**Palletising robot for tile factories**

**Who needs it**
- Tile makers stack strapped packs by hand or with slow gantries. They want one machine that serves several pallets and can take other jobs later.

**Product**
- A six-axis, 210 kg robot arm with an air gripper for cartons of tiles. 1,500 a year.

**Load and work**
- 210 kg at the tool face, gripper included. Centre of mass up to 300 mm out from the face and 200 mm to the side.
- First job: two strapped cartons, 615 x 690 x 112 mm, 60 kg together. In line with their 690 mm side, packs stand 80 mm apart. The straps can't take the lift.
- At 2.3 m from the robot's axis, set packs down with their undersides from 150 to 1,600 mm above the floor.
- Serve the full circle.
- Half a turn in 3 s, loaded and at full reach, with the load hanging.
- Repeat within 0.5 mm.

**Limits**
- At most 2,000 kg without the pack.
- Floor fixing within 1.6 x 1.6 m.
- Abrasive dust, 5 to 40 °C, three shifts. Greasing without dismantling.
- Arm and pack stay put if power or air fails.
- ISO 10218-1.

**Must fit**
- Tool face: ISO 9409-1-125-6-M10.
- Our existing cabinet: 400 V, three axis outputs of 18 A (55 A peak) and three of 7 A (22 A peak). Mean draw 2.5 kW.
- Air at 6 bar through two 8 mm hoses.

**Cost**
- Works cost of €35,000 without the cabinet.

**Our works**
- Assembly, painting, welding, sheet metal, and general machining with grinding and gear cutting. Regular suppliers cover castings of all kinds, forgings, extrusions, mouldings, heat treatment, and catalogue drives and bearings.

## Design

**What the load does to each axis**

The load weighs 210 x 9.81 = 2,060 N. With the tool face pointing outward, its centre lies 535 mm beyond the wrist centre (235 + 300), or 571 mm with the side offset. The wrist must therefore hold 2,060 x 0.571 = 1.18 kN m, and the tool axis 2,060 x 0.2 = 0.41 kN m.

The shoulder has the hardest job. At full stretch the load alone puts 2,060 x 2.91 = 6.0 kN m on it. The links, at an estimated 495 kg, add about 5.7. An 18 A servo motor gives 30 N m. Through 240 to 1 at 85% that is 6.1 kN m, and its 35 N m brake holds 8.4. Neither can hold 11.7.

**Why the arm stands on a pedestal**

The lower arm is 1,075 mm long. The wrist centre lies 1,280 mm along the forearm and 225 mm above the elbow, so the two links span 2,375 mm at most. A pack set down at 1,600 mm puts the wrist centre at 2,275 mm.

With the base on the floor, the shoulder would be 670 mm up and the wrist 2,555 mm away, which is out of reach. Longer links would reach it, but would load the shoulder more. A 540 mm pedestal brings the distance down to 2,255 mm. It also gives access from below to the cables and the J1 screws.

The pedestal is welded from square tube and plate. Its 1,350 x 1,400 mm floor plate takes twelve M20 anchors.

**Carrying the shoulder's moment**

A counterweight 600 mm behind the shoulder would need about 1.1 t to give 6.3 kN m, which breaks the 2,000 kg limit. A larger motor doesn't suit the cabinet.

Two nested springs in a swinging case do the work instead. Their combined rate is 55 N/mm, and they are squeezed 484 mm at the forward limit: 26.6 kN on a 237 mm lever, or 6.3 kN m. That leaves J2 about 5.6 kN m at the worst lean, an estimate that rests on the links' masses.

**Where the wrist motors go**

Motors in the wrist would save the long shafts. But they would move 33 kg outward by about 1.25 m, which costs 0.4 kN m of J2's 0.5 in hand, and would send power cables through turning joints.

So the three wrist motors sit above the elbow, behind the forearm, and drive three concentric shafts. Those of J5 and J6 end in slip splines, so the forearm's length and its growth with heat don't disturb the bevel gears.

**Torque, axis by axis**

| Axis | Needs, kN m | Rated / peak, kN m | Speed, °/s |
|---|---|---|---|
| J1 | acceleration only | 4.3 / 7.8 | 95 |
| J2 | 5.6 | 6.1 / 11.0 | 90 |
| J3 | 5.2 | 5.9 / 12.2 | 95 |
| J4 | 1.2 | 1.5 / 3.4 | 120 |
| J5 | 1.2 | 1.5 / 3.4 | 120 |
| J6 | 0.4 | 0.87 / 1.96 | 190 |

These are the lesser of what the motor and the reducer give. All six reducers are bought cycloidal units, whose own main bearings carry the joints, helped at J5 by a ball bearing on the other side. J4's bearings see 2,060 x 0.849 = 1.7 kN m of tilting from the load. The supplier must confirm the moment ratings.

J1's inertia at full reach is about 2,800 kg m². Its peak torque brings that to top speed in 0.6 s, so half a turn takes 180/95 + 0.6 = 2.5 s.

**Gears the price allows**

Case-hardened gears distort in the quench and need ground flanks. I hob the servo gears in tempered 42CrMo4 on their ground bores and have them nitrided.

Backlash is 0.08 mm a mesh. At J1 the reducer divides it by 35.6, which leaves 0.08/139/35.6 x 2,655 = 0.04 mm at the wrist. The bevel gears are bought as ground pairs.

**A full circle and still a hard stop**

A fixed tooth 36 mm wide, met by a 20 mm lug at a radius of 234 mm, would cost 14° of the circle. So the tooth belongs to a dog that slides 32 mm each way along a rod, and the lug passes half a turn by one degree before the dog is stopped.

In an overrun a steel tube on the dog folds up: 85 kN x 49 mm = 4.2 kJ, against about 3.9 in the arm with the load hanging. Dog and tubes are then replaced.

**Castings, sheet and bar**

At 1,500 a year, patterns for sand castings pay off, and cores give hollow links with few joints. The base is cast iron. The turret, lower arm, elbow, wrist body and tilt housing are ductile iron, and all are machined only at their seats, faces and holes.

The forearm is A356, since weight there loads both J2 and J3. Where its tube is 154 mm outside and 130 inside, the load gives 2,060 x 1,415 / 176,500 = 17 MPa.

The elbow's neck carries J3's whole torque. Hollow and 65 mm deep at its narrowest, it might see about 226 MPa at the peak, which over three shifts could crack the iron and drop the forearm. So it is solid there and 80 mm deep, which brings that down to 226 x (65/80)² = 149 MPa for about 5 kg more.

Most covers and brackets are laser-cut, and bent where they need it. Shafts and pins are turned, with only their seats ground.

**Holding a pack by its sides**

Suction cups would lift the upper carton by its lid and leave the lower one hanging on the straps. Two jaws press on the sides of both.

Each 80 mm cylinder pushes with 3,010 N, of which about 2,300 should reach the pad after friction in the guides. With a friction coefficient of 0.5, the two pads hold 2 x 0.5 x 2,300 = 2,300 N against a pack of 589 N. A pinion between two racks keeps the jaws centred. The valves grip with their coils off, and check valves trap the air.

**Cables and hoses**

The cables rise through a steel pipe on the J1 axis and twist over 628 mm between two clamps. One branch serves the J1 and J2 motors. The other loops round J2 and J3 on the left to an outlet bracket below the forearm's root, and goes on to the other four motors. From the bracket a conduit takes two air hoses and one signal cable along the forearm to the gripper. Near a full turn of J4 or J6 it would bend to about 40 mm, tighter than it should, so the controller holds both axes to half a turn either way. The tool still reaches every heading, and J6's longest way round, 360/190 = 1.9 s, fits into the 2.5 s of J1's half turn.

**Putting it together and greasing it**

1. Weld the pedestal, then face and drill its top.
2. Build the J1 reducer, centre gear, turret and base as one unit, and bolt it on.
3. Add the J2 reducer, lower arm, elbow and their motors.
4. Press the wheels onto the long shafts while the forearm's nose is open. Then fit the J4 reducer, slide the wrist onto the splines, bolt the forearm to the elbow and fit the wrist motors.
5. Fit the tilt housing. The second J5 bearing goes in before the reducer's screws are tightened, so that it lines the housing up. The J6 gears, reducer and tool flange follow.
6. Fit cables and covers. Close the balancer in a press and pin it on with the arm upright. The gripper goes on last.

Lip seals and O-rings are there to keep the dust out of the arm's gears. The gripper's guide rods and racks still run bare: they need wipers and a cover, which aren't in the model yet. Nipples and outlet plugs are reached from outside.

**Check against the brief**

- **210 kg at the stated offsets:** to be tested. The calculated torques suffice at the other axes. J2's isn't shown yet, as its 9% in hand rests on estimated masses: the links must be weighed and the sum redone before release. The reducers' moment ratings are still to be confirmed.
- **Set-down heights at 2.3 m:** met. The wrist centre lies 2,255 mm from the shoulder at the top height and 2,025 mm at the lowest, within the links' 2,375 mm, and J2 leans 66° of its 76° at most.
- **Full circle:** met, ±180°.
- **Half turn in 3 s:** 2.5 s calculated, to be tested.
- **Repeatability of 0.5 mm:** to be tested.
- **Mass:** met, 1,710 kg estimated against 2,000.
- **Floor fixing:** met, 1,350 x 1,400 mm within 1,600 x 1,600.
- **80 mm between packs:** met. The open jaws need 65 mm, screw heads included.
- **Pack grip, also without air:** to be tested. Nothing reaches under the pack.
- **Arm held without power:** met. Every motor has a brake. They hold 8.4 against 5.6 kN m at J2, 8.0 against 5.2 at J3, 1.8 against 1.2 at J4 and J5, and 1.3 against 0.4 at J6.
- **Tool face, cabinet currents, air supply:** met. The flange has six M10 holes on a 125 mm circle and an 80 mm pilot. The motors are rated at 18 and 7 A, and the peak torques above take about 38 and 16 A at most. Two 8 mm hoses bring the 6 bar.
- **Mean draw of 2.5 kW:** to be tested. The balancer serves it.
- **Dust and temperature:** not met yet at the gripper, whose guide rods and racks need their wipers and cover. The rest is to be tested.
- **Three shifts:** not shown. The lives of the reducers and the balancer's springs must be worked out from the working cycle.
- **Greasing without dismantling:** nipples and plugs are within reach; whether fresh grease gets through the whole wrist train is to be tested.
- **ISO 10218-1:** missed by the hard stops alone. With the load stretched out level J1 carries about 4.7 kJ, against 4.2 in its stop, and the rubber buffers of J2 and J3 catch only a slow overrun. The controller's limits and the brakes must act first. Before release, the hard stops of all three axes must be made to catch the arm at full load and speed, even stretched out and with the motor still driving. The rest is to be tested.
- **Cost:** not costed. Sand castings, hobbed gears and one motor size for J1 to J3 serve it, but parts and hours must be added up against the €35,000 before release.

Two more weak spots remain. The elbow's neck may still see about 149 MPa at J3's peak torque, and if it cracked, the forearm would drop. Before release, a fatigue test must show that the iron endures this over three shifts. The conduit's tightest bend with J4 and J6 at half a turn has yet to be measured.

The model doesn't have the stronger hard stops yet. The stroke and force that each of the three needs, and what the castings round it can bear, have still to be worked out.

design.py (build123d, millimetres) builds the pieces and their assembly, and ends with product, the parts list, where each made piece names the folder of its shop programs. Part 1 of 6:

FILE: design.py
"""Six-axis 210 kg arm on a welded pedestal, with a two-jaw air gripper for cartons of tiles.

x is forward, y to the robot's left, z up. Each link is built round the axis that it turns on.
"""
import math
from collections import defaultdict
from functools import cache
from typing import NamedTuple

from build123d import *


class Turned(NamedTuple):
    """A stepped round piece along z: where it starts, then (diameter, z where that step ends) outside and inside."""
    start: float
    outside: tuple
    inside: tuple = ()
    crown: float = 0  # radius on the top outer edge


class Seat(NamedTuple):
    """A machined round face or bore, depth below its plane. keep: a spigot left standing; lead: the lead-in chamfer of a fit."""
    name: str
    plane: Plane
    d: float
    depth: float = 0
    lead: float = 0
    keep: float = 0
    rise: float = 5  # metal is cleared this far above the plane
    bored: str = ""  # "through" or "blind": finished to H7 with a boring head


class Pad(NamedTuple):
    """A machined oblong face."""
    name: str
    plane: Plane
    w: float
    h: float
    rise: float = 5


class Rim(NamedTuple):
    """The edge round an oblong face, broken with a chamfer mill. r: the face's corners."""
    name: str
    plane: Plane
    w: float
    h: float
    r: float = 0


class Holes(NamedTuple):
    """A pattern of holes. kind: clear, ream (both through), blind, dowel, tap (all blind) or tap through; sink: a counterbore's diameter and depth."""
    name: str
    plane: Plane
    spots: list
    d: float
    depth: float
    kind: str = "clear"
    sink: tuple = (0, 0)
    fine: float = 0  # the pitch, where it isn't the coarse one
    tip: float = 140  # the drill's point


class Keyseat(NamedTuple):
    """A key's seat on the +x side of a shaft. A key of form A has round ends; one of form B bears over its whole length."""
    shaft: float
    middle: float
    length: float
    form: str = "A"
    run_out: float = 0  # the seat goes on so far, through the shaft's end


class Gear(NamedTuple):
    module: float
    teeth: int
    z0: float
    z1: float
    backlash: float = 0.04  # of each tooth


class Mitre(NamedTuple):
    """A bevel gear of a 1 to 1 pair; front and back are measured from the cone's apex."""
    module: float
    teeth: int
    face: float
    bore: float
    hub: float
    front: float
    back: float


class Bolts(NamedTuple):
    circle: float
    count: int
    thread: int


class Reducer(NamedTuple):
    """Two-stage cycloidal reducer. The carrier's face is z = 0, and the unit lies below it."""
    flange_d: float
    case_d: float
    carrier_d: float
    length: float
    flange_at: float
    flange: float
    case: Bolts
    hub: Bolts
    bore: float
    case_sink: float = 0
    hub_sink: float = 0  # the hub screws pass through the carrier
    dowel: float = 180  # its angle on the hub's bolt circle, seen on the link
    way: tuple = ()  # radius and angle at which grease that has passed the cranks and pins leaves the carrier's face


class Motor(NamedTuple):
    """AC servo motor. The flange is z = 0, the shaft points up, the sockets toward +y."""
    square: float
    pilot: float
    bolts: Bolts
    flange: float
    shaft: float
    shaft_end: float
    key: float
    stator_end: float
    brake_end: float
    cap_d: float
    cap_end: float
    socket_d: float
    kw: float
    torque: float  # without end at low speed, and for seconds at any speed
    amps: float
    brake: float
    kg: float


# ---- Axes, and the pose
J2_OUT, J2_UP, LOWER_ARM, ELBOW_UP, FOREARM, WRIST = 312, 670, 1075, 225, 1280, 235
LEAN, GRIPPER_TURN = 40, 6
J2_BACK, J2_FORWARD, J3_FOLDED, J3_OVER, J5_SWING = 60, 76, 66, 160, 125

# ---- Shop sizes
STOCK, EDGE, PLAY, GRIP, CUTTER_R = 3, 0.5, 0.04, 0.03, 10  # machining stock, edge break, play of a pilot, press fit, corner of a milled pad
PITCH = {4: 0.7, 6: 1, 8: 1.25, 10: 1.5, 12: 1.75, 16: 2, 20: 2.5, 24: 2}
CLEAR = {4: 4.5, 6: 6.6, 8: 9, 10: 11, 12: 13.5, 16: 17.5, 20: 22}
HEAD = {4: (7, 3), 6: (10, 5), 8: (13, 6), 10: (16, 8), 12: (18, 10), 16: (24, 14), 20: (30, 17)}  # ISO 4762: head, socket
KEY = {17: (5, 5, 3), 19: (6, 6, 3.5), 32: (10, 8, 5), 35: (6, 4, 2.5), 55: (8, 7, 4)}  # DIN 6885: width, height, depth; lighter on tubes
CIRCLIP = {17: (16.2, 1, 2.3, 3.8), 35: (33, 1.5, 3.9, 5.6)}  # DIN 471: groove, thickness, width, lug
BACKLASH = 0.1  # of each tooth of the racks and the mitre gears
TIGHT, EASY = 0.01, 0.02  # k5 under a gear or a turning bearing ring; play of a ring that stands still, filled with retaining compound
DOWEL, ZERO_PIN, SET_SCREW = (10, 20), 6, 6  # the pin between hub and link; the gauge pin that sets each axis to zero; ISO 4026
LAND = 0.15  # of a diamond pin, as a part of its diameter: its hole may lie 0.13 nearer to the pilot or further from it

# ---- Bought drive units
J1_UNIT = Reducer(440, 370, 320, 140, 55, 35, Bolts(408, 20, 12), Bolts(260, 12, 16), 150, way=(130, 90))
J2_UNIT = Reducer(370, 320, 280, 140, 50, 35, Bolts(346, 20, 12), Bolts(230, 12, 16), 50, way=(115, 150))
J3_UNIT = Reducer(325, 276, 240, 125, 40, 35, Bolts(302, 16, 12), Bolts(196, 12, 16), 50, way=(98, 60))
J4_UNIT = Reducer(222, 186, 170, 80, 35, 30, Bolts(204, 16, 8), Bolts(150, 18, 10), 50, 9, way=(33, 90))
J5_UNIT = Reducer(222, 186, 150, 78, 45, 20, Bolts(204, 12, 8), Bolts(120, 16, 10), 35, 9, 21)
J6_UNIT = Reducer(189, 160, 130, 62, 38, 20, Bolts(174, 16, 6), Bolts(84, 12, 10), 17, 0, 18, 270)
CORD, GROOVE = 2, (2.7, 1.5)  # O-rings on the joints' faces, squeezed by a quarter; the groove's width and depth
O_RINGS = {"J1 O-ring": (J1_UNIT, "flange", 375), "Pipe O-ring": (J1_UNIT, "carrier", 158), "J2 O-ring": (J2_UNIT, "flange", 325), "J3 O-ring": (J3_UNIT, "flange", 280), "J4 O-ring": (J4_UNIT, "carrier", 104),
           "J5 O-ring": (J5_UNIT, "carrier", 138), "J5 cover O-ring": (J5_UNIT, "end", 170), "J6 O-ring": (J6_UNIT, "carrier", 104), "Flange O-ring": (J6_UNIT, "end", 104)}  # the face with the groove, and the ring's bore
PILOT, SHIELD, PILOT_PLAY, EFFICIENCY, PORT_O_RING = 8, 3, 0.1, 0.85, 10
MAIN_MOTOR = Motor(174, 114.3, Bolts(200, 4, 12), 18, 32, 80, 63, 160, 210, 96, 248, 26, 5.5, 30, 18, 35, 30)
WRIST_MOTOR = Motor(130, 110, Bolts(145, 4, 8), 14, 19, 50, 32, 112, 148, 76, 183, 20, 2.5, 12, 7, 12, 11)
MOTOR_PILOT, SHOULDER, SOCKET_OUT = 5, 7, 12
EYE_HOLES, REAR_HOLES = (50, 150), [(-48, 42), (48, 42)]
BEARINGS = {"6824": (120, 150, 16), "6011": (55, 90, 18), "6307": (35, 80, 21), "6812": (60, 78, 10), "6203": (17, 40, 12), "6903": (17, 30, 7), "6202": (15, 35, 11), "2206": (30, 62, 25)}
SMALL_MITRE, LARGE_MITRE = Mitre(2.5, 20, 10, 17, 32, 20, 38), Mitre(3, 24, 12, 35, 54, 37, 66)
SMALL_SHIM, LARGE_SHIM, END_WASHER, END_GAP = 1, 1.5, 2, 0.5  # a shim behind each mitre gear sets its mesh; a shaft ends short of the washer that clamps its gear

# ---- Pedestal
PEDESTAL, FLOOR_PLATE, TOP_PLATE, TOP_STOCK = 540, 15, 28.5, 1.5  # under the robot's feet the top is faced after welding
FLOOR_X, FLOOR_Y, TOP_X, TOP_Y = (-700, 650), 700, (-470, 315), 320
LEG, RAIL, LEG_X, LEG_Y = 100, 80, (-390, 235), 250
LEG_WALL, RAIL_WALL, TUBE_R = 10, 5, 5  # the gussets end on the legs' walls; the inside radius
LEG_LENGTH = PEDESTAL - FLOOR_PLATE - TOP_PLATE
GUSSET = (170, 110, 10)
ANCHORS = [(x, y) for x in (-620, -230, 160, 520) for y in (-615, 615)] + [(x, y) for x in (-620, 520) for y in (-185, 185)]

# ---- Base; z from its underside
FOOT, FOOT_HIGH, BASE_TOP, BASE_R, BASE_WALL = 305, 32, 235, (275, 230), 18
FOOT_BOLTS = [(sx * a, sy * b) for a, b in ((265, 200), (200, 265)) for sx in (-1, 1) for sy in (-1, 1)]
FOOT_DOWEL, FOOT_DOWELS, LIFTING_EYE = (16, 40), [(155, 278), (-155, -278)], 272  # a round dowel and a diamond pin find the base's place again; each corner takes an M20 eyebolt for the crane
BOX_X, BOX_Y, BOX_TOP = (-460, -315), 240, 215
J1_FACE, DECK, RELIEF = 215, 30, 3
PANEL, PANEL_Z, PANEL_T = (460, 190), 110, 4
PANEL_SCREWS = [(u, v) for u in (-215, 0, 215) for v in (-83, 83)]
SOCKET_CUTOUT, SOCKET_HOLES = {"10B": 66, "24B": 112}, {"10B": (83, 32), "24B": (130, 32)}  # heavy-duty bulkhead housings to EN 175301-801; both cut-outs are 35 wide
PANEL_SOCKETS, PANEL_AIR, PANEL_BATTERY, PANEL_EARTH = {"24B": (0, 22), "10B": (0, -34)}, [(-130, -30), (-130, 15)], (150, 0), [(-175, -45), (-175, 45)]
TIE_BAR, TIE_BAR_V = 190, 56
HANGER_T, HANGER_X, HANGER_HALF, HANGER_SCREWS = 5, 92, 42, [(116, 0), (139, 0)]
DOG_X, DOG_Z, DOG_HALF, DOG_TOOTH, DOG_TRAVEL, DOG_ROD, J1_LUG_HALF = -254, 270, (29, 18), (18, 338), 32, 40, 10
CRUSH_D, CRUSH_WALL, CRUSH_LENGTH, CRUSH_SEAT, CRUSH_GRIP = 48, 3, 70, 6, 0.06
CRUSH_TUBE = Turned(-CRUSH_SEAT, ((CRUSH_D - 1 + CRUSH_GRIP, 1), (CRUSH_D, CRUSH_LENGTH)), ((CRUSH_D - 2 * CRUSH_WALL, CRUSH_LENGTH),))
POST_X, POST_Y, POST_Z = (-300, -220), (DOG_HALF[1] + CRUSH_LENGTH + DOG_TRAVEL, 158), (238, 302)
STOP_ROD = Turned(2 - POST_Y[1], ((DOG_ROD - PILOT_PLAY, POST_Y[1] - 2),))
J1_ZERO, J1_ZERO_Z = (273, 150), 376  # the zero pin's radius and angle
PIPE_TOP, PIPE_GRIP = 446, 0.08
PIPE = Turned(J1_FACE, ((100, PIPE_TOP),), ((90, PIPE_TOP),))
PIPE_FLANGE = Turned(J1_FACE - 6, ((196, J1_FACE), (J1_UNIT.bore - PLAY, J1_FACE + 30)), ((90, J1_FACE), (100 - PIPE_GRIP, J1_FACE + 30)))  # its spigot centres the pipe in its seal
PIPE_BOLTS = Bolts(176, 4, 6)

# ---- Turret; the same frame
TURRET_Z, TURRET_R, TURRET_FOOT, TURRET_TOP, TURRET_BOSS = 305, 280, (335, 390), 425, 440
CENTRE_GEAR, J1_PINION = Gear(2, 139, 375, 400), Gear(2, 29, 53, 82)
J1_CENTRES, J1_MOTOR_ANGLE, J1_MOTOR_Z = CENTRE_GEAR.module * (CENTRE_GEAR.teeth + J1_PINION.teeth) / 2, -75, 455
CENTRE_BOLTS, CENTRE_BEARING_Z = Bolts(170, 6, 8), 404
J2_MOTOR_Y, J2_CASE_Y, SHOULDER_R = -100, 25, 190
J2_FACE_Y = J2_CASE_Y + J2_UNIT.flange + J2_UNIT.flange_at
CHEEK_Y, EAR_Y = (-70, -36), (330, 364)
CHEEK = [(-350, 360), (-350, 700, 50), (-59, 768, 200), (54, 812, 150), (148, 888, 25), (330, 888, 60), (440, 790), (440, 360)]
RIB_X, RIB_T = (270, 410), 28
RIB_FLARE, RIB_BLEND, WEB_FLOOR = 12, 30, -12  # J1's torque twists the shoulder, so the rear rib's head is blended and the pocket in the web is shallow
TURRET_PLATE = [(-355, -190), (-150, -225), (300, -205), (450, -195), (450, -20), (330, 40), (330, 255), (215, 375), (-355, 375)]
STOP_R, STOP_ANGLE, STOP_HALF = 218, 28, 30  # the arm's stop lug: radius, angle ahead of the arm, half width
STOP_PAD, J3_STOP_PAD, STOP_STROKE, STOP_PLATE = (44, 40, 30), (44, 30, 30), 15, 4  # the pad's screw bears on its steel plate
J2_ZERO_ANGLE = STOP_ANGLE + 5
DRUM_HOLES, CHEEK_HOLE = [polar(168, angle) for angle in (-1, 11, 23)], (246, 865)
COVER_T, COVER_R, COVER_GAP, MOTOR_COVER_T = 2, 3, 14, 3

# ---- Balancer; z along the rod from the trunnions
TRUNNION, CRANK, EYE_GAP, LUG = (-290, 166, 672), 240, 44, 25
EYE_R, EYE_T, EYE_SHANK, EYE_STUD, EYE_BEARING, PIN_HEAD = 42, 35, 40, (40, 26), BEARINGS["2206"], 38  # the stud's length in the rod and in the eye
CASE_D, CASE_BORE, CASE_FLANGE, CASE_FRONT, CASE_REAR, CASE_BOSS = 274, 256, 296, 250, -400, 156
CASE_GAP, PLATE_T, TRUNNION_BUSH, ROD_BUSH = 3, 20, (40.02, 44 + GRIP, 20), (40.06, 44 + GRIP, 40)
CASE_BOLTS, CAP_BOLTS, GUIDE_BOLTS, PIN_BOLTS = Bolts(275, 8, 10), Bolts(100, 4, 6), Bolts(80, 4, 6), Bolts(64, 4, 8)
ROD_D, ROD_LENGTH, EYE_REACH, SPRING_FREE, SPIGOT, GUIDE_FLANGE = 40, 635, 60, 850, 15, 24
# Together the springs pull with 14 kN on the upright arm and with 27 kN at its forward limit: 3.0 kN m at 30 degrees of lean, 5.5 at 60.
SPRINGS = {"outer": (248, 25, 10, 0), "inner": (190, 19, 12.5, SPIGOT)}  # outer diameter, wire, active coils, height of its seats

# ---- Lower arm; along the arm, back, front, right face, left face, edge radius
HUB_R, HEAD_R, ARM_WALL, ARM_PARTING, HEAD_ROOM = 205, 174, 12, 170, 3
ARM_ROWS = [(0, -205, 205, 62, 204, 8), (70, -192, 205, 62, 220, 10), (140, -148, 207, 62, 246, 14), (200, -88, 209, 62, 264, 18), (260, -48, 212, 62, 277, 20), (350, -27, 217, 64, 288, 22),
            (500, -22, 222, 95, 298, 22), (660, -22, 215, 135, 306, 22), (760, -30, 206, 158, 311, 22), (840, -58, 197, 180, 316, 20), (910, -108, 188, 208, 322, 16),
            (990, -155, 179, 246, 330, 10), (LOWER_ARM, -174, 174, 254, 333, 7)]
ARM_HOLLOW, ARM_LINE = (215, 880), 92
ARM_HOLES, ARM_WINDOWS, ARM_CLAMPS = (330, 767), (440, 690), ((250, 292), (872, 338))  # windows and clamps
ARM_RIB, ARM_BOSSES = (452, 40), ((575, -26, 200), (660, -26, 200), (800, 206, 270), (885, 196, 270))  # a rib across the right face; bosses on the back and the front
J3_STOP_R, J3_STOP_ANGLE, J3_STOP_Y, J3_ZERO, J3_ZERO_Y = 205, 17, (152, 180), (195, 4), 262  # the pads' faces lie this angle off the arm's line; the zero pin's radius and angle
HUB_COVER_Y, HEAD_COVER_Y, HUB_COVER, HEAD_COVER = 200, 330, Bolts(294, 6, 6), Bolts(254, 6, 6)

# ---- Elbow; from J3
J3_MOTOR_Y, J3_CASE_Y, ELBOW_R = 20, 215, 166
J3_FACE_Y = J3_CASE_Y + J3_UNIT.flange + J3_UNIT.flange_at
GEARCASE_X, GEARCASE_R, GEARCASE_BORE, GEARCASE_WALL = (148, 238), 148, 210, 12
NECK_TOP, NECK_COVE, BUTTRESS_Y, BUTTRESS_TOP, BUTTRESS_COVE = 100, 8, 150, 128, 40  # the neck carries the forearm's whole moment, so its corner under the J6 motor is blended and braced
WRIST_MODULE, WRIST_CENTRES, PINION_TEETH = 2, 90, {"J4": 32, "J5": 38, "J6": 38}
WHEEL_TEETH = {axis: 2 * WRIST_CENTRES // WRIST_MODULE - teeth for axis, teeth in PINION_TEETH.items()}
# Most of each ratio lies in the reducer, which keeps the trains light: that of J5 carries 16 N m (36 at peak), that of J6 13 (29). Their keys bear 47 MPa (106) at most
TRAINS = {"J4": (90, 190, 55, 72, 232), "J5": (210, 176, 35, 50, 204), "J6": (330, 162, 17, 34, 182)}  # motor's angle, x of the teeth, shaft, hub, x of its end
GEAR_FACE = 12
HOOD_Y, HOOD_TOP, HOOD_REAR, HOOD_STEP, HOOD_BOTTOM = -250, 388, -45, 65, -185
HOOD_SCREWS, CLINCH_HOLE = [(-162, 150), (-162, 305)], 5.4
OUTLET_Y, OUTLET_TOP, OUTLET_T, OUTLET_SCREWS = -180, 58, 5, [(206, -62), (206, -36)]
OUTLET_SOCKETS, OUTLET_AIR = [(228, 22), (228, -34)], [(165, -68), (165, -104)]

# ---- Forearm; x from above J3
FOREARM_BOLTS, FOREARM_FLANGE, FOREARM_NOSE = Bolts(250, 12, 12), 22, 985
FOREARM_O_RING, RETAINER_BOLTS = 214, Bolts(114, 4, 6)
FOREARM_PADS, PAD_FOOT, PAD_TOP, PAD_SIZE, PAD_R, PAD_DRAFT = (385, 560, 725), 55, 90, (40, 88), 10, 6
J4_FACE = FOREARM_NOSE + J4_UNIT.flange + J4_UNIT.flange_at
# Three shafts, one inside the other. Those of J5 and J6 end in splines, onto which the wrist slides with two short shafts of its own, so the forearm's length sets no mesh.
# In the wrist, two ball bearings locate the J5 shaft, and a thrust bearing at each of its ends the J6 shaft; a picked shim leaves these 0.05 of play.
# In the elbow, the two long shafts float between the J4 shaft and the floor of the tail bearing's seat
J6_SHOULDER, THRUST, END_FLOAT, J6_SHIM = FOREARM - SMALL_MITRE.back - SMALL_SHIM, 4, 0.5, 1
NECK_SHOULDER = -LARGE_MITRE.back - LARGE_SHIM - CIRCLIP[35][1]
NECK_STEP = (FOREARM + NECK_SHOULDER - J4_FACE) / 2  # a spacer and a bearing, twice; they take the mitre gears' thrust to the J4 carrier
SPACER_LENGTH = NECK_STEP - BEARINGS["6307"][2]
BELL_MOUTH, BELL_FLOOR, SPLINE_END, SPLINE_ROOM, HOB_ROOM = 1058, 1104, 1084, 4, 11
SPLINES = {"J5": Gear(1, 33, BELL_MOUTH, SPLINE_END, 0.03), "J6 wrist": Gear(0.8, 18, BELL_MOUTH + SPLINE_ROOM, SPLINE_END, 0.03)}
SPLINE_NECKS = {"J5": [(30, BELL_MOUTH - HOB_ROOM, BELL_MOUTH)], "J6 wrist": [(12, SPLINE_END, SPLINE_END + HOB_ROOM)]}
SPLINE_SOCKETS = {"J5 wrist": SPLINES["J5"]._replace(z1=SPLINE_END + SPLINE_ROOM), "J6": SPLINES["J6 wrist"]._replace(z0=BELL_MOUTH, z1=SPLINE_END - SPLINE_ROOM)}
SHAFT_END = {"J4": 960, "J5": SPLINE_END, "J6": SPLINE_SOCKETS["J6"].z1, "J5 wrist": J6_SHOULDER - THRUST, "J6 wrist": FOREARM - SMALL_MITRE.front - END_GAP}
SHAFTS = {"J4": Turned(TRAINS["J5"][4] + CIRCLIP[35][1] + THRUST + END_FLOAT, ((55 + TIGHT, 266), (56, 925), (55, SHAFT_END["J4"])), ((42 - GRIP, 236), (39, SHAFT_END["J4"]))),
          "J5": Turned(TRAINS["J6"][4] + THRUST, ((35 + TIGHT, 242), (36, 1040), (35, SHAFT_END["J5"])), ((26 - GRIP, 208), (25, SHAFT_END["J5"]))),
          "J6": Turned(153, ((17 + TIGHT, TRAINS["J6"][4]), (20, 212), (23, SHAFT_END["J6"])), ((0, BELL_MOUTH - 6), (13, SHAFT_END["J6"]))),  # it would whirl at 3400 rpm, and turns at 2530 at most
          "J5 wrist": Turned(BELL_MOUTH, ((44, J4_FACE + SPACER_LENGTH), (35 + TIGHT, SHAFT_END["J5 wrist"])), ((31.2, BELL_FLOOR), (26 - GRIP, 1124), (25, 1219), (26 - GRIP, SHAFT_END["J5 wrist"]))),
          "J6 wrist": Turned(SPLINES["J6 wrist"].z0, ((16, SPLINE_END + HOB_ROOM), (17 + TIGHT, BELL_FLOOR + 1), (20, 1126), (21, 1217), (20, J6_SHOULDER), (17 + TIGHT, SHAFT_END["J6 wrist"])))}
SHAFT_KEYS = {"J4": (Keyseat(55, 222, 20), Keyseat(55, 945, 20)), "J5": (Keyseat(35, 193.5, 14, "B", -2),), "J6": (Keyseat(17, 173.5, 16, "B"),),
              "J5 wrist": (Keyseat(35, 1225, 14, "B"),), "J6 wrist": (Keyseat(17, 1251, 16, "B", 2),)}
SHAFT_CLIPS = {"J5": TRAINS["J5"][4], "J6": TRAINS["J6"][1] - CIRCLIP[17][1], "J5 wrist": FOREARM + NECK_SHOULDER, "J6 wrist": BELL_FLOOR - THRUST - J6_SHIM - CIRCLIP[17][1]}
J6_NEEDLES, SET_BACK = (1107, 1220), 2  # a set screw stands this far behind its key's middle
NOSE_SEAL, NOSE_WALL = (72, 95, 10), (930, 947)  # a wall with a lip seal shuts the J4 reducer's grease room

# ---- Wrist; from its centre
NECK_R, NOSE_R, NOSE_Y, WRIST_FLANGE, WRIST_REAR = 50, 52, 56, 25, J4_FACE - FOREARM
J5_FACE_Y, J6_FACE_Z, LAY_Z = -70, -158, -108
J5_CASE_Y, WRIST_SKIRT = J5_FACE_Y - J5_UNIT.flange_at, WRIST_REAR - 32
TILT_HALF, TILT_BOTTOM, RING_R, RING_Y, TILT_CHEEK, CHEEK_HALF, TILT_HOLES = 82, -168, 115, -85, (58, 106), 56, 45
CHEEK_GEAR, GEAR_FLOOR = Gear(2, 27, 2, 18), 78
CHEEK_SCREWS = [(x, v) for x in (-45, 45) for v in (-34, 58, 150)]
BEARING_SPACERS = {"outer": Turned(0, ((79.9, SPACER_LENGTH),), ((72, SPACER_LENGTH),)), "inner": Turned(0, ((44, SPACER_LENGTH),), ((35.1, SPACER_LENGTH),))}
SPACER_GROOVE = (76, SPACER_LENGTH / 2 - 12, SPACER_LENGTH / 2 + 12)  # leads the J4 reducer's old grease round to the outlet
SLEEVE = Turned(SMALL_MITRE.back + SMALL_SHIM, ((60 + TIGHT, GEAR_FLOOR),), ((40 + EASY, 51), (35, 66), (40 + EASY, GEAR_FLOOR)))
SLEEVE_SEAT = 60 + PLAY
CROSS_SHAFT = Turned(SMALL_MITRE.front + END_GAP, ((17 + TIGHT, 51), (22, 66), (17 + TIGHT, GEAR_FLOOR + CHEEK_GEAR.z1 - END_GAP)))
CROSS_KEYS = (Keyseat(17, 29, 16, "B", -2), Keyseat(17, 87, 16, "B", 2))
IDLER_PIN = Turned(-16, ((12 + GRIP, 0), (20, 4), (15 - TIGHT, 15 - END_GAP)))
J4_ZERO_R, J5_ZERO_R, J6_ZERO_ANGLE = 118, 48, -30
J5_COVER = Turned(0, ((222, 26),), ((187, 13.1), (160, 16), (0, 26)), 10)
GASKET_T, GASKET_FITTED, GASKET_WINDOW = 1, 0.8, [(-34, -36, 30), (34, -36, 30), (34, 140, 30), (-34, 140, 30)]
TOOL_FLANGE = Turned(-19, ((189, -7), (160, 0)), ((J6_UNIT.case_d, -14.9), (0, -8), (80, 0)))  # ISO 9409-1-125-6-M10; its back is centred on the J6 case
TOOL_BOLTS = Bolts(125, 6, 10)

# ---- Gripper; from the flange's face
ADAPTER = Turned(-108, ((180, 0), (80 - PLAY, 6)), ((146, -16), (45, 6)))
ADAPTER_BOLTS, ADAPTER_DOWELS, DOWEL_ANGLE = Bolts(163, 6, 8), Bolts(163, 2, 8), 60
GRIPPER_PIN = 22  # length of the gripper's pins: each is pressed to the floor of its hole, and is shut in by the next piece
FRAME, FRAME_T, WEB_Y, WEB_HIGH = (310, 560), 20, (-270, -20, 20, 270), 97
FRAME_Z = ADAPTER.start - FRAME_T
WEB_SCREWS, GUIDE_X, GUIDE_D, GUIDE_Z = (-140, -100, 100, 140), 105, 25, -177
CYLINDER, CYLINDER_SQUARE, CYLINDER_BOLTS, JAW_OPEN, JAW_SHUT = 104, 95.5, 72, 35, 15  # ISO 21287, bore 80, stroke 50
CYLINDER_Y, PORT_IN, PORT_UP, ROD_OUT = WEB_Y[-1] - FRAME_T / 2, 8.2, 74, 9
WEB_PLUGS = (-135, -80, 80, 135)  # a row of screw heads along each end web, level with the lower cylinder screws
SLIDER_Y, SLIDER_Z, SLIDER_HALF, CARRIAGE_T = (52, 112), -226, 140, 16
CARRIAGE_SCREWS = (-60, 60)
BLOCK_Y, BLOCK_HALF, BLOCK_SCREWS = (190, 220), 28, (-18, 18)  # a second pair of bushes takes the jaw's moment
JAW_BUSH = (GUIDE_D, 28, 21.5, 35, 1.5)  # ISO 3547: bore, seat, length, flange, wall
FINGER_X, FINGER_TOP, FINGER_T, FINGER_SCREWS = (85, 140), -302, 6, [(x, z) for x in (99, 126) for z in (-318, -418)]
JAW_Y, JAW_T, JAW_HALF, JAW_BAR, JAW_TIP, TIP_X, PAD_T = 350, 12, 150, (30, 60), -437, 50, 6
JAW_TOP = SLIDER_Z - CARRIAGE_T
JAW_SCREWS = [(x + u, z) for x in (-128, -44, 44, 128) for u in (-10, 10) for z in (-254, -284)]
# A pinion between two racks keeps the jaws centred; the racks are tightened with both cylinders drawn in
JAW_PINION, PINION_BLOCK, RACK_Y, RACK_BACK, RACK_SCREWS, RACK_WASHER = Gear(2, 26, 2, 16, BACKLASH), 16, (-52, 118), 18, (70, 106), 1.6
RACK_X, RACK_TOP, RACK_T, RACK_GAPS = JAW_PINION.module * JAW_PINION.teeth / 2, JAW_TOP - RACK_WASHER, 14, range(-7, 6)
VALVE_Y, PORTS_Y, SENSOR_AT, SENSOR_INLETS, SWITCH_WAY = -165, (CYLINDER_Y - CYLINDER + PORT_IN, CYLINDER_Y - PORT_IN), (130, 180), (30, -40), (62, 205)
PACK_X, PACK_HIGH, PACK_LIFT, PACK_STOP_X, PAD_SQUEEZE = (-215, 400), 112, 196, 80, 0.3
WEB_BOTTOM, STOP_FLOOR, PACK_Z = FRAME_Z - WEB_HIGH, 25, JAW_TIP - 3  # with the stop on the pack, the jaws' tips stay clear of what it lies on
PACK_STOP = Turned(PACK_Z + PACK_HIGH, ((65, WEB_BOTTOM),), ((45, WEB_BOTTOM - STOP_FLOOR), (0, WEB_BOTTOM)))

# ---- Cable clamps: the bundle lies along x
BUNDLES = {"Main": 45, "Arm": 36, "Branch": 27, "J2": 19, "Gripper": 16}
BRACKET_T, CLAMP_T, CLAMP_W, CLAMP_EAR = 3, 2, 25, 11  # the strap and its rubber lining are equally thick
TWIST_Z, ARM_EARTH = (120, 748), (-32, 26)  # between these heights the bundle hangs free along the J1 axis, and twists 300 degrees a metre at most


def polar(r, degrees):
    return r * math.cos(math.radians(degrees)), r * math.sin(math.radians(degrees))


def ring(bolts, start=None):
    """The spots of a bolt circle; they straddle the x axis unless start is given."""
    step = 360 / bolts.count
    return [polar(bolts.circle / 2, (step / 2 if start is None else start) + k * step) for k in range(bolts.count)]


def facing(way, x=0, y=0, z=0):
    """The plane through a point that looks along +X, -Y and so on."""
    normal = [(1 if way[0] == "+" else -1) * (axis == way[1]) for axis in "XYZ"]
    return Plane((x, y, z), (0, 1, 0) if way[1] == "X" else (1, 0, 0), tuple(normal))


def spun(plane, degrees):
    return Plane(plane.location * Rot(0, 0, degrees))


J1_MOTOR_AT = polar(J1_CENTRES, J1_MOTOR_ANGLE)
CRANK_AT = (J2_OUT - polar(CRANK, LEAN)[0], TRUNNION[1], J2_UP + polar(CRANK, LEAN)[1])
BALANCER_SPAN = math.dist(CRANK_AT, TRUNNION)
ROD_REAR = BALANCER_SPAN - EYE_REACH - ROD_LENGTH
SPRING_PLATE = Turned(-24, ((250, -12), (196, SPIGOT - 12), (150, 2 * SPIGOT - 12)), ((21, 0), (ROD_D + PILOT_PLAY, 2 * SPIGOT - 12)))
SPRING_SEAT = ROD_REAR + SPRING_PLATE.outside[0][1]
FRONT_PLATE = Turned(-2 * SPIGOT, ((150, -SPIGOT), (196, 0), (CASE_FLANGE, PLATE_T)), ((60, PLATE_T),))
ROD_GUIDE = Turned(-140, ((60 - PLAY, 0), (100, GUIDE_FLANGE)), ((44, -99), (42, -36), (44, 17), (48, GUIDE_FLANGE)))  # two bushes, a grease room and a wiper
TRUNNION_PINS = {side: Turned(-reach, ((40 - PLAY, 0), (84, 10))) for side, reach in (("right", 101.5), ("left", 63.5))}  # their ends locate the case
CRANK_PIN = Turned(-EYE_GAP / 2 - LUG + 3, ((EYE_BEARING[0] - EASY, EYE_BEARING[2] / 2), (PIN_HEAD - PLAY, EYE_GAP / 2 + LUG + 2)))  # its screw clamps the bearing's inner ring between its shoulder and a spacer
# Where clamps are screwed on, and the bundle that each holds
BASE_CLAMP = spun(facing("-X", BUNDLES["Main"] / 2 + CLAMP_T, 0, TWIST_Z[0]), -90)
TURRET_CLAMPS = {"axis": ("Main", spun(facing("+Y", 5, CHEEK_Y[1] + 5, TWIST_Z[1]), -90)), "cheek front": ("Arm", spun(facing("+Y", 100, CHEEK_Y[1] + 5, 560), 90)),
                 "cheek rear": ("Branch", spun(facing("+Y", -100, CHEEK_Y[1] + 5, 680), 90)), "turret": ("Arm", spun(facing("+Z", 30, 205, TURRET_TOP - 8), 90)),
                 "shoulder": ("Arm", facing("+Z", 185, 318, TURRET_FOOT[1] + 14)), "side": ("J2", spun(facing("+Z", -150, -190, TURRET_FOOT[1] + 14), -60))}
ARM_CLAMP_SEATS = [facing("+Z", s, ARM_LINE, z) for s, z in ARM_CLAMPS]
DOG_AXIS, POST_SCREWS = facing("+Y", DOG_X, 0, DOG_Z), [(DOG_X, side * sum(POST_Y) / 2) for side in (1, -1)]
DOG_FACES = [facing(way, DOG_X, 0, DOG_Z).offset(DOG_HALF[1]) for way in ("+Y", "-Y")]
STOP_SEATS = [Plane(Pos(J2_OUT, 5, J2_UP) * Rot(0, lean + STOP_ANGLE, 0) * facing(way, side * (STOP_HALF + STOP_PAD[2]), 0, STOP_R).location)
              for lean, way, side in ((J2_FORWARD + 1, "-X", 1), (-J2_BACK - 1, "+X", -1))]
J3_STOP_SEATS = [Plane(Pos(LOWER_ARM, 0, sum(J3_STOP_Y) / 2) * Rot(0, 0, -side * J3_STOP_ANGLE) * facing(way, -J3_STOP_R, -side * J3_STOP_PAD[2]).location) for way, side in (("+Y", 1), ("-Y", -1))]


# ======== Features that many pieces share

def outline(plane, corners, radius=0):
    """A sketch through corners (u, v), or (u, v, fillet)."""
    with BuildSketch(plane) as sketch:
        Polygon(*[c[:2] for c in corners], align=None)
        for c in corners:
            if r := c[2] if len(c) > 2 else radius:
                fillet(sketch.vertices().sort_by_distance((*c[:2], 0))[0], r)
    return sketch.sketch


def slab(plane, corners, thick, radius=0, edge=0, draft=0, mode=Mode.ADD):
    """Extrudes an outline along its plane's normal, with drafted sides and rounded rims if asked."""
    with BuildPart(mode=Mode.PRIVATE) as piece:
        extrude(outline(Plane.XY, corners, radius), thick, dir=(0, 0, 1), taper=draft)
        if edge:
            rims = piece.edges().group_by(Axis.Z)
            fillet(rims[-1] if draft else rims[0] + rims[-1], edge)
    add(plane.location * piece.part, mode=mode)


def oblong(u0, u1, v0, v1):
    return [(u0, v0), (u1, v0), (u1, v1), (u0, v1)]


def block(x, y, z, radius=0, edge=0, mode=Mode.ADD):
    slab(Plane.XY.offset(z[0]), oblong(*x, *y), z[1] - z[0], radius, edge, mode=mode)


def lathe(corners, plane=Plane.XY, mode=Mode.ADD):
    """Revolves a half section (radius, height, fillet) about the plane's normal."""
    revolve(outline(Plane(plane.origin, plane.x_dir, -plane.y_dir), corners), Axis(plane.origin, plane.z_dir), mode=mode)


def rod(d, z0, z1, plane=Plane.XY, spots=((0, 0),), mode=Mode.ADD):
    with Locations(*[plane.location * Pos(u, v, (z0 + z1) / 2) for u, v in spots]):
        Cylinder(d / 2, abs(z1 - z0), mode=mode)


def bore(d, z0, z1, plane=Plane.XY, spots=((0, 0),)):
    rod(d, z0, z1, plane, spots, Mode.SUBTRACT)


def hexagon(across, z0, z1, mode=Mode.ADD):
    slab(Plane.XY.offset(z0), [polar(across / math.sqrt(3), 60 * k) for k in range(6)], z1 - z0, mode=mode)


def pitch(holes):
    return holes.fine or PITCH[holes.d]


def drilled(holes):
    """Diameter and full depth of the drill that goes first."""
    if "tap" in holes.kind:
        return holes.d - pitch(holes), holes.depth + 3 * pitch(holes) * (holes.kind == "tap")
    return (holes.d, holes.depth) if holes.kind in ("clear", "blind") else (holes.d - 0.3, holes.depth + (holes.kind == "dowel"))


def point(d, tip=140):
    """Length of a drill's point."""
    return d / 2 / math.tan(math.radians(tip / 2))


def cutter(cut):
    """The room that one machined feature takes."""
    with BuildPart(mode=Mode.PRIVATE) as tool:
        if isinstance(cut, Pad):
            block((-cut.w / 2, cut.w / 2), (-cut.h / 2, cut.h / 2), (0, cut.rise), CUTTER_R)
        elif isinstance(cut, Rim):
            a, b = cut.w / 2 + EDGE, cut.h / 2 + EDGE
            block((-a - 1, a + 1), (-b - 1, b + 1), (-2 * EDGE, 0))
            slab(Plane.XY.offset(-2 * EDGE), oblong(-a, a, -b, b), 2 * EDGE, cut.r + EDGE if cut.r else 0, draft=45, mode=Mode.SUBTRACT)
        elif isinstance(cut, Seat) and cut.keep:
            r, k = cut.d / 2, cut.keep / 2
            lathe([(k, -cut.depth), (r, -cut.depth), (r, cut.rise), (k - cut.lead, cut.rise)] + [(k - cut.lead, 0), (k, -cut.lead)] * bool(cut.lead))
        elif isinstance(cut, Seat):
            r = cut.d / 2
            mouth = [(r, -cut.lead), (r + cut.lead, 0), (r, 0)] if cut.lead else []
            lathe([(0, -cut.depth), (r, -cut.depth), *mouth, (r, cut.rise), (0, cut.rise)])
        else:
            d, deep = drilled(cut)
            if cut.kind in ("tap", "dowel", "blind"):
                lathe([(0, -deep - point(d, cut.tip)), (d / 2, -deep), (d / 2, 0), (0, 0)])
            rod(cut.d, -deep if cut.kind == "dowel" else -cut.depth, 1)
            if cut.sink[0]:
                rod(cut.sink[0], -cut.sink[1], 1)
    return [cut.plane.location * Pos(u, v) * tool.part for u, v in getattr(cut, "spots", [(0, 0)])]


def machine(cuts):
    """Takes seats, pads and holes out of the piece."""
    if cuts:
        add([tool for cut in cuts for tool in cutter(cut)], mode=Mode.SUBTRACT)


def tapped(name, plane, bolts, depth, start=None, kind="tap"):
    return Holes(name, plane, ring(bolts, start), bolts.thread, depth, kind)


def cleared(name, plane, bolts, depth, sink=0, start=None):
    return Holes(name, plane, ring(bolts, start), CLEAR[bolts.thread], depth, sink=(HEAD[bolts.thread][0] + 1.5, sink) if sink else (0, 0))


def hub_spots(unit):
    """The screws of a reducer's hub, seen on its link. On the circles of J5 and J6 the dowel takes the place of one."""
    if unit is J4_UNIT:
        return [polar(unit.hub.circle / 2, group + 16 * k - 40) for group in (0, 120, 240) for k in range(6)]
    return [p for p in ring(unit.hub, 0 if unit.hub_sink else None) if math.dist(p, polar(unit.hub.circle / 2, unit.dowel)) > 1]


def hub_dowel(unit, plane, side=1):
    return Holes("hub dowel", plane, [polar(unit.hub.circle / 2, side * unit.dowel)], DOWEL[0], DOWEL[1] / 2 + 1, "dowel")


def zero_hole(plane, spot, depth, kind="ream"):
    """With an axis at zero, the gauge pin passes this hole and its mate in the next link."""
    return Holes("zero pin", plane, [spot], ZERO_PIN, depth, kind, tip=118)


def clamp_spots(bundle):
    return [(0, side * (BUNDLES[bundle] / 2 + CLAMP_EAR)) for side in (-1, 1)]


def clamp_holes(bundle, seat, through=0):
    return Holes("clamp screws", seat, clamp_spots(bundle), 6, through or 12, "tap through" if through else "tap")


def pad_screws(seats):
    return [Holes("stop pad screw", seat, [(0, 0)], 6, 11, "tap") for seat in seats]


def end_screw(plane):
    return Holes("end screw", plane, [(0, 0)], 6, 12, "tap")


def set_screw(hub, hole, z):
    return Holes("set screw", facing("+X", hub / 2, 0, z), [(0, 0)], SET_SCREW, hub / 2 - keyway_top(hole), "tap through")


def grease_port(name, plane, depth, spot=(0, 0)):
    """M10 x 1, for a DIN 71412 nipple or a DIN 906 plug, and the way on to the bath."""
    return [Holes(f"grease {name}", plane, [spot], 10, 11, "tap", fine=1), Holes("grease way", plane, [spot], 8, depth)]


def grease_outlet(unit, face, rim, below):
    """Old grease leaves a reducer on the side away from its inlet: through an O-ring in the link's face, and on below that face to a plug in the rim."""
    r, angle = unit.way
    port, mouth = (Plane(spun(face, angle).location * place) for place in (Pos(r, 0), facing("+X", rim, 0, -below).location))
    return [Seat("port O-ring", port, PORT_O_RING + 2 * CORD + 0.5, GROOVE[1]), Holes("grease port", port, [(0, 0)], 9, below + 5, "blind", tip=118), *grease_port("outlet", mouth, rim - r)]


def motor_seat(name, plane, motor, depth, kind="tap"):
    return [Seat(f"{name} motor pilot", plane, motor.pilot, MOTOR_PILOT, 1), tapped(f"{name} motor screws", plane, motor.bolts, depth, kind=kind)]


def contour(start, steps, inside=False):
    """(radius, z) along the steps of a turned piece, with every outer corner broken."""
    air, points, z = -1 if inside else 1, [], start
    radii = [d / 2 for d, _ in steps]
    for k, (r, (_, end)) in enumerate(zip(radii, steps)):
        first = r and (k == 0 or air * (r - radii[k - 1]) > EDGE + TIGHT)
        last = r and (k == len(steps) - 1 or air * (r - radii[k + 1]) > EDGE + TIGHT)
        points += [(r - air * EDGE, z), (r, z + EDGE)] if first else [(r, z)]
        points += [(r, end - EDGE), (r - air * EDGE, end)] if last else [(r, end)]
        z = end
    return points


def turn(shape):
    outside, (d, top) = contour(shape.start, shape.outside), shape.outside[-1]
    if shape.crown:
        outside[-2:] = [(d / 2, top, shape.crown)]
    inside = contour(shape.start, shape.inside or ((0, top),), True)
    lathe(outside + inside[::-1])


def keyway_top(d):
    return d / 2 + KEY[d][1] - KEY[d][2] + 0.3


def keyway(d, z0, z1):
    """Broached along a hub's bore, on +x."""
    block((0, keyway_top(d)), (-KEY[d][0] / 2, KEY[d][0] / 2), (z0, z1), mode=Mode.SUBTRACT)


def key_plane(seat):
    return Plane((seat.shaft / 2 - KEY[seat.shaft][2], 0, seat.middle), (0, 0, 1), (1, 0, 0))


def slot_ends(seat):
    """The centres of a keyseat's round ends, from the key's middle."""
    half = (seat.length - KEY[seat.shaft][0] * (seat.form == "A")) / 2
    return min(seat.run_out, 0) - half, max(seat.run_out, 0) + half


def keyseat(seat):
    a, b = slot_ends(seat)
    with BuildSketch(key_plane(seat)) as slot:
        with Locations(((a + b) / 2, 0)):
            SlotCenterToCenter(b - a, KEY[seat.shaft][0])
    extrude(slot.sketch, KEY[seat.shaft][1], mode=Mode.SUBTRACT)


def half_tooth(module, teeth, r, backlash=BACKLASH):
    """Half the angle of a 20 degree involute tooth at radius r."""
    pitch_r, involute = module * teeth / 2, lambda a: math.tan(a) - a
    base = pitch_r * math.cos(math.radians(20))
    return math.degrees((math.pi * module / 2 - backlash) / (2 * pitch_r) + involute(math.radians(20)) - involute(math.acos(min(base / r, 1))))


def tip_d(gear):
    return gear.module * (gear.teeth + 2)


def hob(gear):
    """Cuts the tooth gaps; a tooth stands on +x."""
    m, n = gear.module, gear.teeth
    root, tip = m * (n / 2 - 1.25), m * (n / 2 + 1.25)
    foot = max(root, m * n / 2 * math.cos(math.radians(20)))
    flank = lambda r, side: polar(r, 180 / n + side * (180 / n - half_tooth(m, n, r, gear.backlash)))
    with BuildSketch() as gap:
        with BuildLine():
            for side in (-1, 1):
                ThreePointArc(flank(foot, side), flank((foot + tip) / 2, side), flank(tip, side))
                if foot > root:
                    Line(flank(root, side), flank(foot, side))
            for r in (root, tip):
                Line(flank(r, -1), flank(r, 1))
        make_face()
    one = extrude(gap.sketch, gear.z1 - gear.z0, dir=(0, 0, 1), mode=Mode.PRIVATE)
    add([Pos(0, 0, gear.z0) * Rot(0, 0, 360 * k / n) * one for k in range(n)], mode=Mode.SUBTRACT)


def socket_outline(spline):
    """The broach of the socket that a hobbed spline slides in."""
    m, n = spline.module, spline.teeth
    flank = [(r, half_tooth(m, n, r, -spline.backlash)) for r in (m * (n / 2 + h) for h in (-1, -0.5, 0, 0.55, 1.15))]
    return [polar(r, 360 * k / n + side * half) for k in range(n) for side in (-1, 1) for r, half in flank[::-side]]


class Fold(NamedTuple):
    """Sheet bent along parallel lines: path is the middle of its thickness in the plane, and it reaches width along the normal."""
    plane: Plane
    path: list
    width: float
    t: float = COVER_T
    r: float = COVER_R


def beside(fold, side, gap=0.0):
    """The corners (u, v, radius) of a fold's left (1) or right (-1) face."""
    path, off = [Vector(*p) for p in fold.path], side * (fold.t / 2 + gap)
    ways = [(b - a).normalized() for a, b in zip(path, path[1:])]
    corners = []
    for p, a, b in zip(path, ways[:1] + ways, ways + ways[-1:]):
        q, bend = p + Vector(-a.Y - b.Y, a.X + b.X) * (off / (1 + a.dot(b))), a.cross(b).Z
        corners.append((q.X, q.Y, fold.r + fold.t / 2 - math.copysign(1, bend) * off if abs(bend) > 1e-6 else 0))
    return corners


def bend_up(fold):
    slab(fold.plane, beside(fold, 1) + beside(fold, -1)[::-1], fold.width)


def even(rows, count):
    """Rows at even steps, on curves that pass through the given ones and never overshoot them."""
    steps = [math.hypot(b[0] - a[0], max(abs(v - u) for u, v in zip(a[1:5], b[1:5]))) for a, b in zip(rows, rows[1:])]
    rates = [[(v - u) / h for u, v in zip(a, b)] for a, b, h in zip(rows, rows[1:], steps)]
    slopes = [rates[0], *([2 * p * q / (p + q) if p * q > 0 else 0 for p, q in zip(a, b)] for a, b in zip(rates, rates[1:])), rates[-1]]
    out = []
    for i in range(count):
        s, k = i * sum(steps) / (count - 1), 0
        while k < len(steps) - 1 and s > steps[k]:
            s, k = s - steps[k], k + 1
        t, h = s / steps[k], steps[k]
        out.append([(1 + 2 * t) * (1 - t) ** 2 * a + t * (1 - t) ** 2 * h * p + t * t * (3 - 2 * t) * b + t * t * (t - 1) * h * q for a, b, p, q in zip(rows[k], rows[k + 1], slopes[k], slopes[k + 1])])
    return out


# ======== Pedestal

def make_floor_plate(dressed=True):
    with BuildPart() as plate:
        block(FLOOR_X, (-FLOOR_Y, FLOOR_Y), (0, FLOOR_PLATE), 20)
        if dressed:
            chamfer(plate.edges().group_by(Axis.Z)[-1], EDGE)
        bore(CLEAR[20], 0, FLOOR_PLATE, spots=ANCHORS)
    return plate.part


TOP_PLATE_CUTS = [*[Pad("foot seat", facing("+Z", x, y), 208, 208, TOP_STOCK) for x in (-228, 228) for y in (-228, 228)], Holes("base screws", facing("+Z"), FOOT_BOLTS, 20, TOP_PLATE, "tap through"),
                  Holes("foot dowels", facing("+Z"), FOOT_DOWELS, FOOT_DOWEL[0], TOP_PLATE, "ream")]


def make_top_plate(machined=True):
    with BuildPart() as plate:
        block(TOP_X, (-TOP_Y, TOP_Y), (-TOP_PLATE, TOP_STOCK), 15)
        if machined:
            chamfer(plate.edges().group_by(Axis.Z)[-1], TOP_STOCK + EDGE)  # it reaches below the seats of the feet
            chamfer(plate.edges().group_by(Axis.Z)[0], EDGE)
        bore(340, -TOP_PLATE, TOP_STOCK)  # reaches the J1 hub screws
        machine(TOP_PLATE_CUTS * machined)
    return plate.part


TUBES = {"leg": (LEG, LEG_WALL, LEG_LENGTH), "side rail": (RAIL, RAIL_WALL, LEG_X[1] - LEG_X[0] - LEG), "cross rail": (RAIL, RAIL_WALL, 2 * LEG_Y - LEG)}


def tube_cuts(which):
    size, wall, length = TUBES[which]
    return [Holes("vent", facing("+X", size / 2, 0, length / 2), [(0, 0)], 6, wall + 1)]


def make_tube(which):
    size, wall, length = TUBES[which]
    with BuildPart() as tube:
        with BuildSketch():
            RectangleRounded(size, size, TUBE_R + wall)
            RectangleRounded(size - 2 * wall, size - 2 * wall, TUBE_R, mode=Mode.SUBTRACT)
        extrude(amount=length)
        machine(tube_cuts(which))
    return tube.part


def make_gusset():
    long, high, thick = GUSSET
    with BuildPart() as gusset:
        slab(Plane.XY.offset(-thick / 2), [(0, 0), (long, 0), (long, 12), (12, high), (0, high)], thick)
    return gusset.part


# ======== Base

PANEL_SEAT = facing("-X", BOX_X[0], 0, PANEL_Z)

@cache
def base_skin():
    with BuildPart(mode=Mode.PRIVATE) as skin:
        under = Plane.XY.offset(RELIEF)
        slab(under, oblong(-FOOT, FOOT, -FOOT, FOOT), FOOT_HIGH - RELIEF, 25, 4, draft=2)
        for corner in range(4):  # it stands on four pads
            slab(spun(facing("-Z", z=RELIEF), 90 * corner), [(FOOT - 2, FOOT - 2, 24), (130, FOOT - 2), (130, 250), (250, 130), (FOOT - 2, 130)], RELIEF + STOCK, 10, draft=3)
        lathe([(0, 20), (BASE_R[0] + 22, 20), (BASE_R[0], FOOT_HIGH + 4, 15), (BASE_R[1] + 8, 165, 60), (BASE_R[1], BASE_TOP, 5), (0, BASE_TOP)])
        slab(under, oblong(BOX_X[0] - 6, BOX_X[1], -BOX_Y - 12, BOX_Y + 12), BOX_TOP - RELIEF, 16, 6, draft=1.1)  # connector box
        slab(under, oblong(BOX_X[1] - 20, -150, -135, 135), 195, 20, 12, draft=2)  # cable tunnel
        slab(under, oblong(POST_X[0] - 6, POST_X[1] + 6, -POST_Y[1] - 6, POST_Y[1] + 6), POST_Z[0] + STOCK - RELIEF, 12, draft=1.1)  # bed and posts of the J1 stop
        for side in (-1, 1):
            slab(Plane.XY.offset(POST_Z[0]), oblong(*POST_X, *sorted((side * (POST_Y[0] - 4), side * POST_Y[1]))), POST_Z[1] - POST_Z[0], 8, draft=1.1)
    return skin.part


@cache
def base_room():
    with BuildPart(mode=Mode.PRIVATE) as room:
        roof = J1_FACE - DECK - STOCK
        lathe([(0, -50), (BASE_R[0] - BASE_WALL - 3, -50), (BASE_R[0] - BASE_WALL, RELIEF), (BASE_R[0] - BASE_WALL - 2, FOOT_HIGH), (BASE_R[1] - 14, roof, 25), (103, roof), (103, J1_FACE + STOCK),
               (156, J1_FACE + STOCK), (156, J1_FACE + PILOT), (191, J1_FACE + PILOT), (192, BASE_TOP), (190, BASE_TOP + 30), (0, BASE_TOP + 30)])
        block((BOX_X[0] + 18, BOX_X[1] - 14), (-BOX_Y + 4, BOX_Y - 4), (12, BOX_TOP - 12), 14, 8)
        slab(facing("+X", BOX_X[1] - 30), oblong(-115, 115, 14, 178), 190, 16)
        slab(PANEL_SEAT.offset(-30), oblong(-200, 200, -70, 70), 60, 16)
    return room.part


BASE_CUTS = [
    *[Pad("foot pad", facing("-Z", x, y), 180, 180) for x in (-216, 216) for y in (-216, 216)],
    Seat("hub screw face", facing("-Z", z=J1_FACE - DECK), 300),
    cleared("J1 hub screws", facing("-Z", z=J1_FACE - DECK), J1_UNIT.hub, DECK + 1), Holes("hanger screws", facing("-Z", z=J1_FACE - DECK), HANGER_SCREWS, 6, 13, "tap"),
    Holes("base screws", facing("+Z", z=FOOT_HIGH), FOOT_BOLTS, CLEAR[20], FOOT_HIGH + STOCK, sink=(40, 2)),
    Seat("J1 pilot", facing("+Z", z=J1_FACE + PILOT), J1_UNIT.carrier_d, PILOT, 1), hub_dowel(J1_UNIT, facing("+Z", z=J1_FACE)),
    *grease_outlet(J1_UNIT, facing("+Z", z=J1_FACE), BASE_R[1] + 4, 15),
    Holes("foot dowels", facing("-Z"), [(x, -y) for x, y in FOOT_DOWELS], FOOT_DOWEL[0], FOOT_DOWEL[1] / 2 + 1, "dowel", tip=118),
    Holes("eyebolts", facing("+Z", z=FOOT_HIGH), oblong(-LIFTING_EYE, LIFTING_EYE, -LIFTING_EYE, LIFTING_EYE), 20, FOOT_HIGH, "tap through"),
    Pad("dog's way", facing("+Z", sum(POST_X) / 2, 0, POST_Z[0]), 110, 2 * POST_Y[0] - 10),
    *[Pad("post face", facing("+Z", sum(POST_X) / 2, side * (POST_Y[0] - 11), POST_Z[0]), 110, 22, POST_Z[1] - POST_Z[0] + 1) for side in (-1, 1)], zero_hole(facing("+Z", z=POST_Z[1]), polar(*J1_ZERO), 8, "dowel"),
    Holes("stop rod", DOG_AXIS.offset(POST_Y[1]), [(0, 0)], DOG_ROD, 2 * POST_Y[1]), Holes("rod set screws", facing("+Z", z=POST_Z[1]), POST_SCREWS, SET_SCREW, POST_Z[1] - DOG_Z - DOG_ROD / 2 + 1, "tap through"),
    Pad("panel face", facing("+Z", BOX_X[0] - 32, 0, 1), 64, 580, BOX_TOP),  # left by the cutter's side
    Holes("panel screws", PANEL_SEAT, PANEL_SCREWS, 6, 12, "tap"),
]


def casting(skin, room, cuts):
    add(skin)
    add(room, mode=Mode.SUBTRACT)
    machine(cuts)


def make_base():
    with BuildPart() as base:
        casting(base_skin(), base_room(), BASE_CUTS)
    return base.part


DOG_BLANK = ((DOG_X - DOG_HALF[0], DOG_X + DOG_HALF[0]), (-DOG_HALF[1], DOG_HALF[1]), (POST_Z[0] + EDGE, DOG_TOOTH[1]))  # its sole keeps it upright
DOG_CUTS = [Pad("step behind the tooth", facing("+Z", DOG_BLANK[0][1] - DOG_TOOTH[0] - 22, 0, POST_Z[1]), 44, 60, DOG_TOOTH[1] - POST_Z[1]),
            Seat("rod way", DOG_FACES[0], DOG_ROD, 2 * DOG_HALF[1], bored="through"), *[Seat("tube seat", face, CRUSH_D - 1, CRUSH_SEAT, EDGE, bored="blind") for face in DOG_FACES]]


def make_stop_dog(machined=True):
    with BuildPart() as dog:
        block(*DOG_BLANK)
        machine(DOG_CUTS * machined)
    return dog.part


def socket_screws(size, u=0, v=0):
    a, b = SOCKET_HOLES[size]
    return oblong(u - a / 2, u + a / 2, v - b / 2, v + b / 2)


BATTERY_SCREWS = [(0, -48), (0, 48)]
PANEL_CUTS = [Holes("socket screws", facing("+Z", z=PANEL_T), [p for size, spot in PANEL_SOCKETS.items() for p in socket_screws(size, *spot)], 4, PANEL_T, "tap through"),
              Holes("battery box screws", facing("+Z", *PANEL_BATTERY, PANEL_T), BATTERY_SCREWS, 4, PANEL_T, "tap through"),
              Holes("earth screws", facing("+Z", z=PANEL_T), PANEL_EARTH, 6, PANEL_T, "tap through")]
PANEL_RIM = Rim("outer edge", facing("+Z", z=PANEL_T), *PANEL, 8)


def make_connector_panel(machined=True):
    with BuildPart() as panel:
        with BuildSketch():
            RectangleRounded(*PANEL, PANEL_RIM.r)
            for size, spot in PANEL_SOCKETS.items():
                with Locations(spot):
                    RectangleRounded(SOCKET_CUTOUT[size], 35, 2, mode=Mode.SUBTRACT)
            with Locations(PANEL_BATTERY):
                RectangleRounded(77, 77, 6, mode=Mode.SUBTRACT)
            with Locations(*PANEL_AIR):
                Circle(8.25, mode=Mode.SUBTRACT)
            with Locations(*PANEL_SCREWS):
                Circle(CLEAR[6] / 2, mode=Mode.SUBTRACT)
        extrude(amount=PANEL_T)
        machine([*PANEL_CUTS, PANEL_RIM] * machined)
    return panel.part


def make_tie_bar():
    with BuildPart() as bar:
        slab(Plane.XY, [(-50, 0, 0), (50, 0, 0), (50, 15), (15, 70), (15, TIE_BAR), (-15, TIE_BAR), (-15, 70), (-50, 15)], BRACKET_T, 6)
    return bar.part


CABLE_HANGER = Fold(facing("-Y", y=HANGER_HALF), [(148, J1_FACE - DECK - HANGER_T / 2), (HANGER_X, J1_FACE - DECK - HANGER_T / 2), (HANGER_X, TWIST_Z[0] + 24),
                                                  (BASE_CLAMP.origin.X + HANGER_T / 2, TWIST_Z[0] + 24), (BASE_CLAMP.origin.X + HANGER_T / 2, TWIST_Z[0] - 14)], 2 * HANGER_HALF, HANGER_T, HANGER_T)
HANGER_CUTS = [clamp_holes("Main", BASE_CLAMP, HANGER_T)]
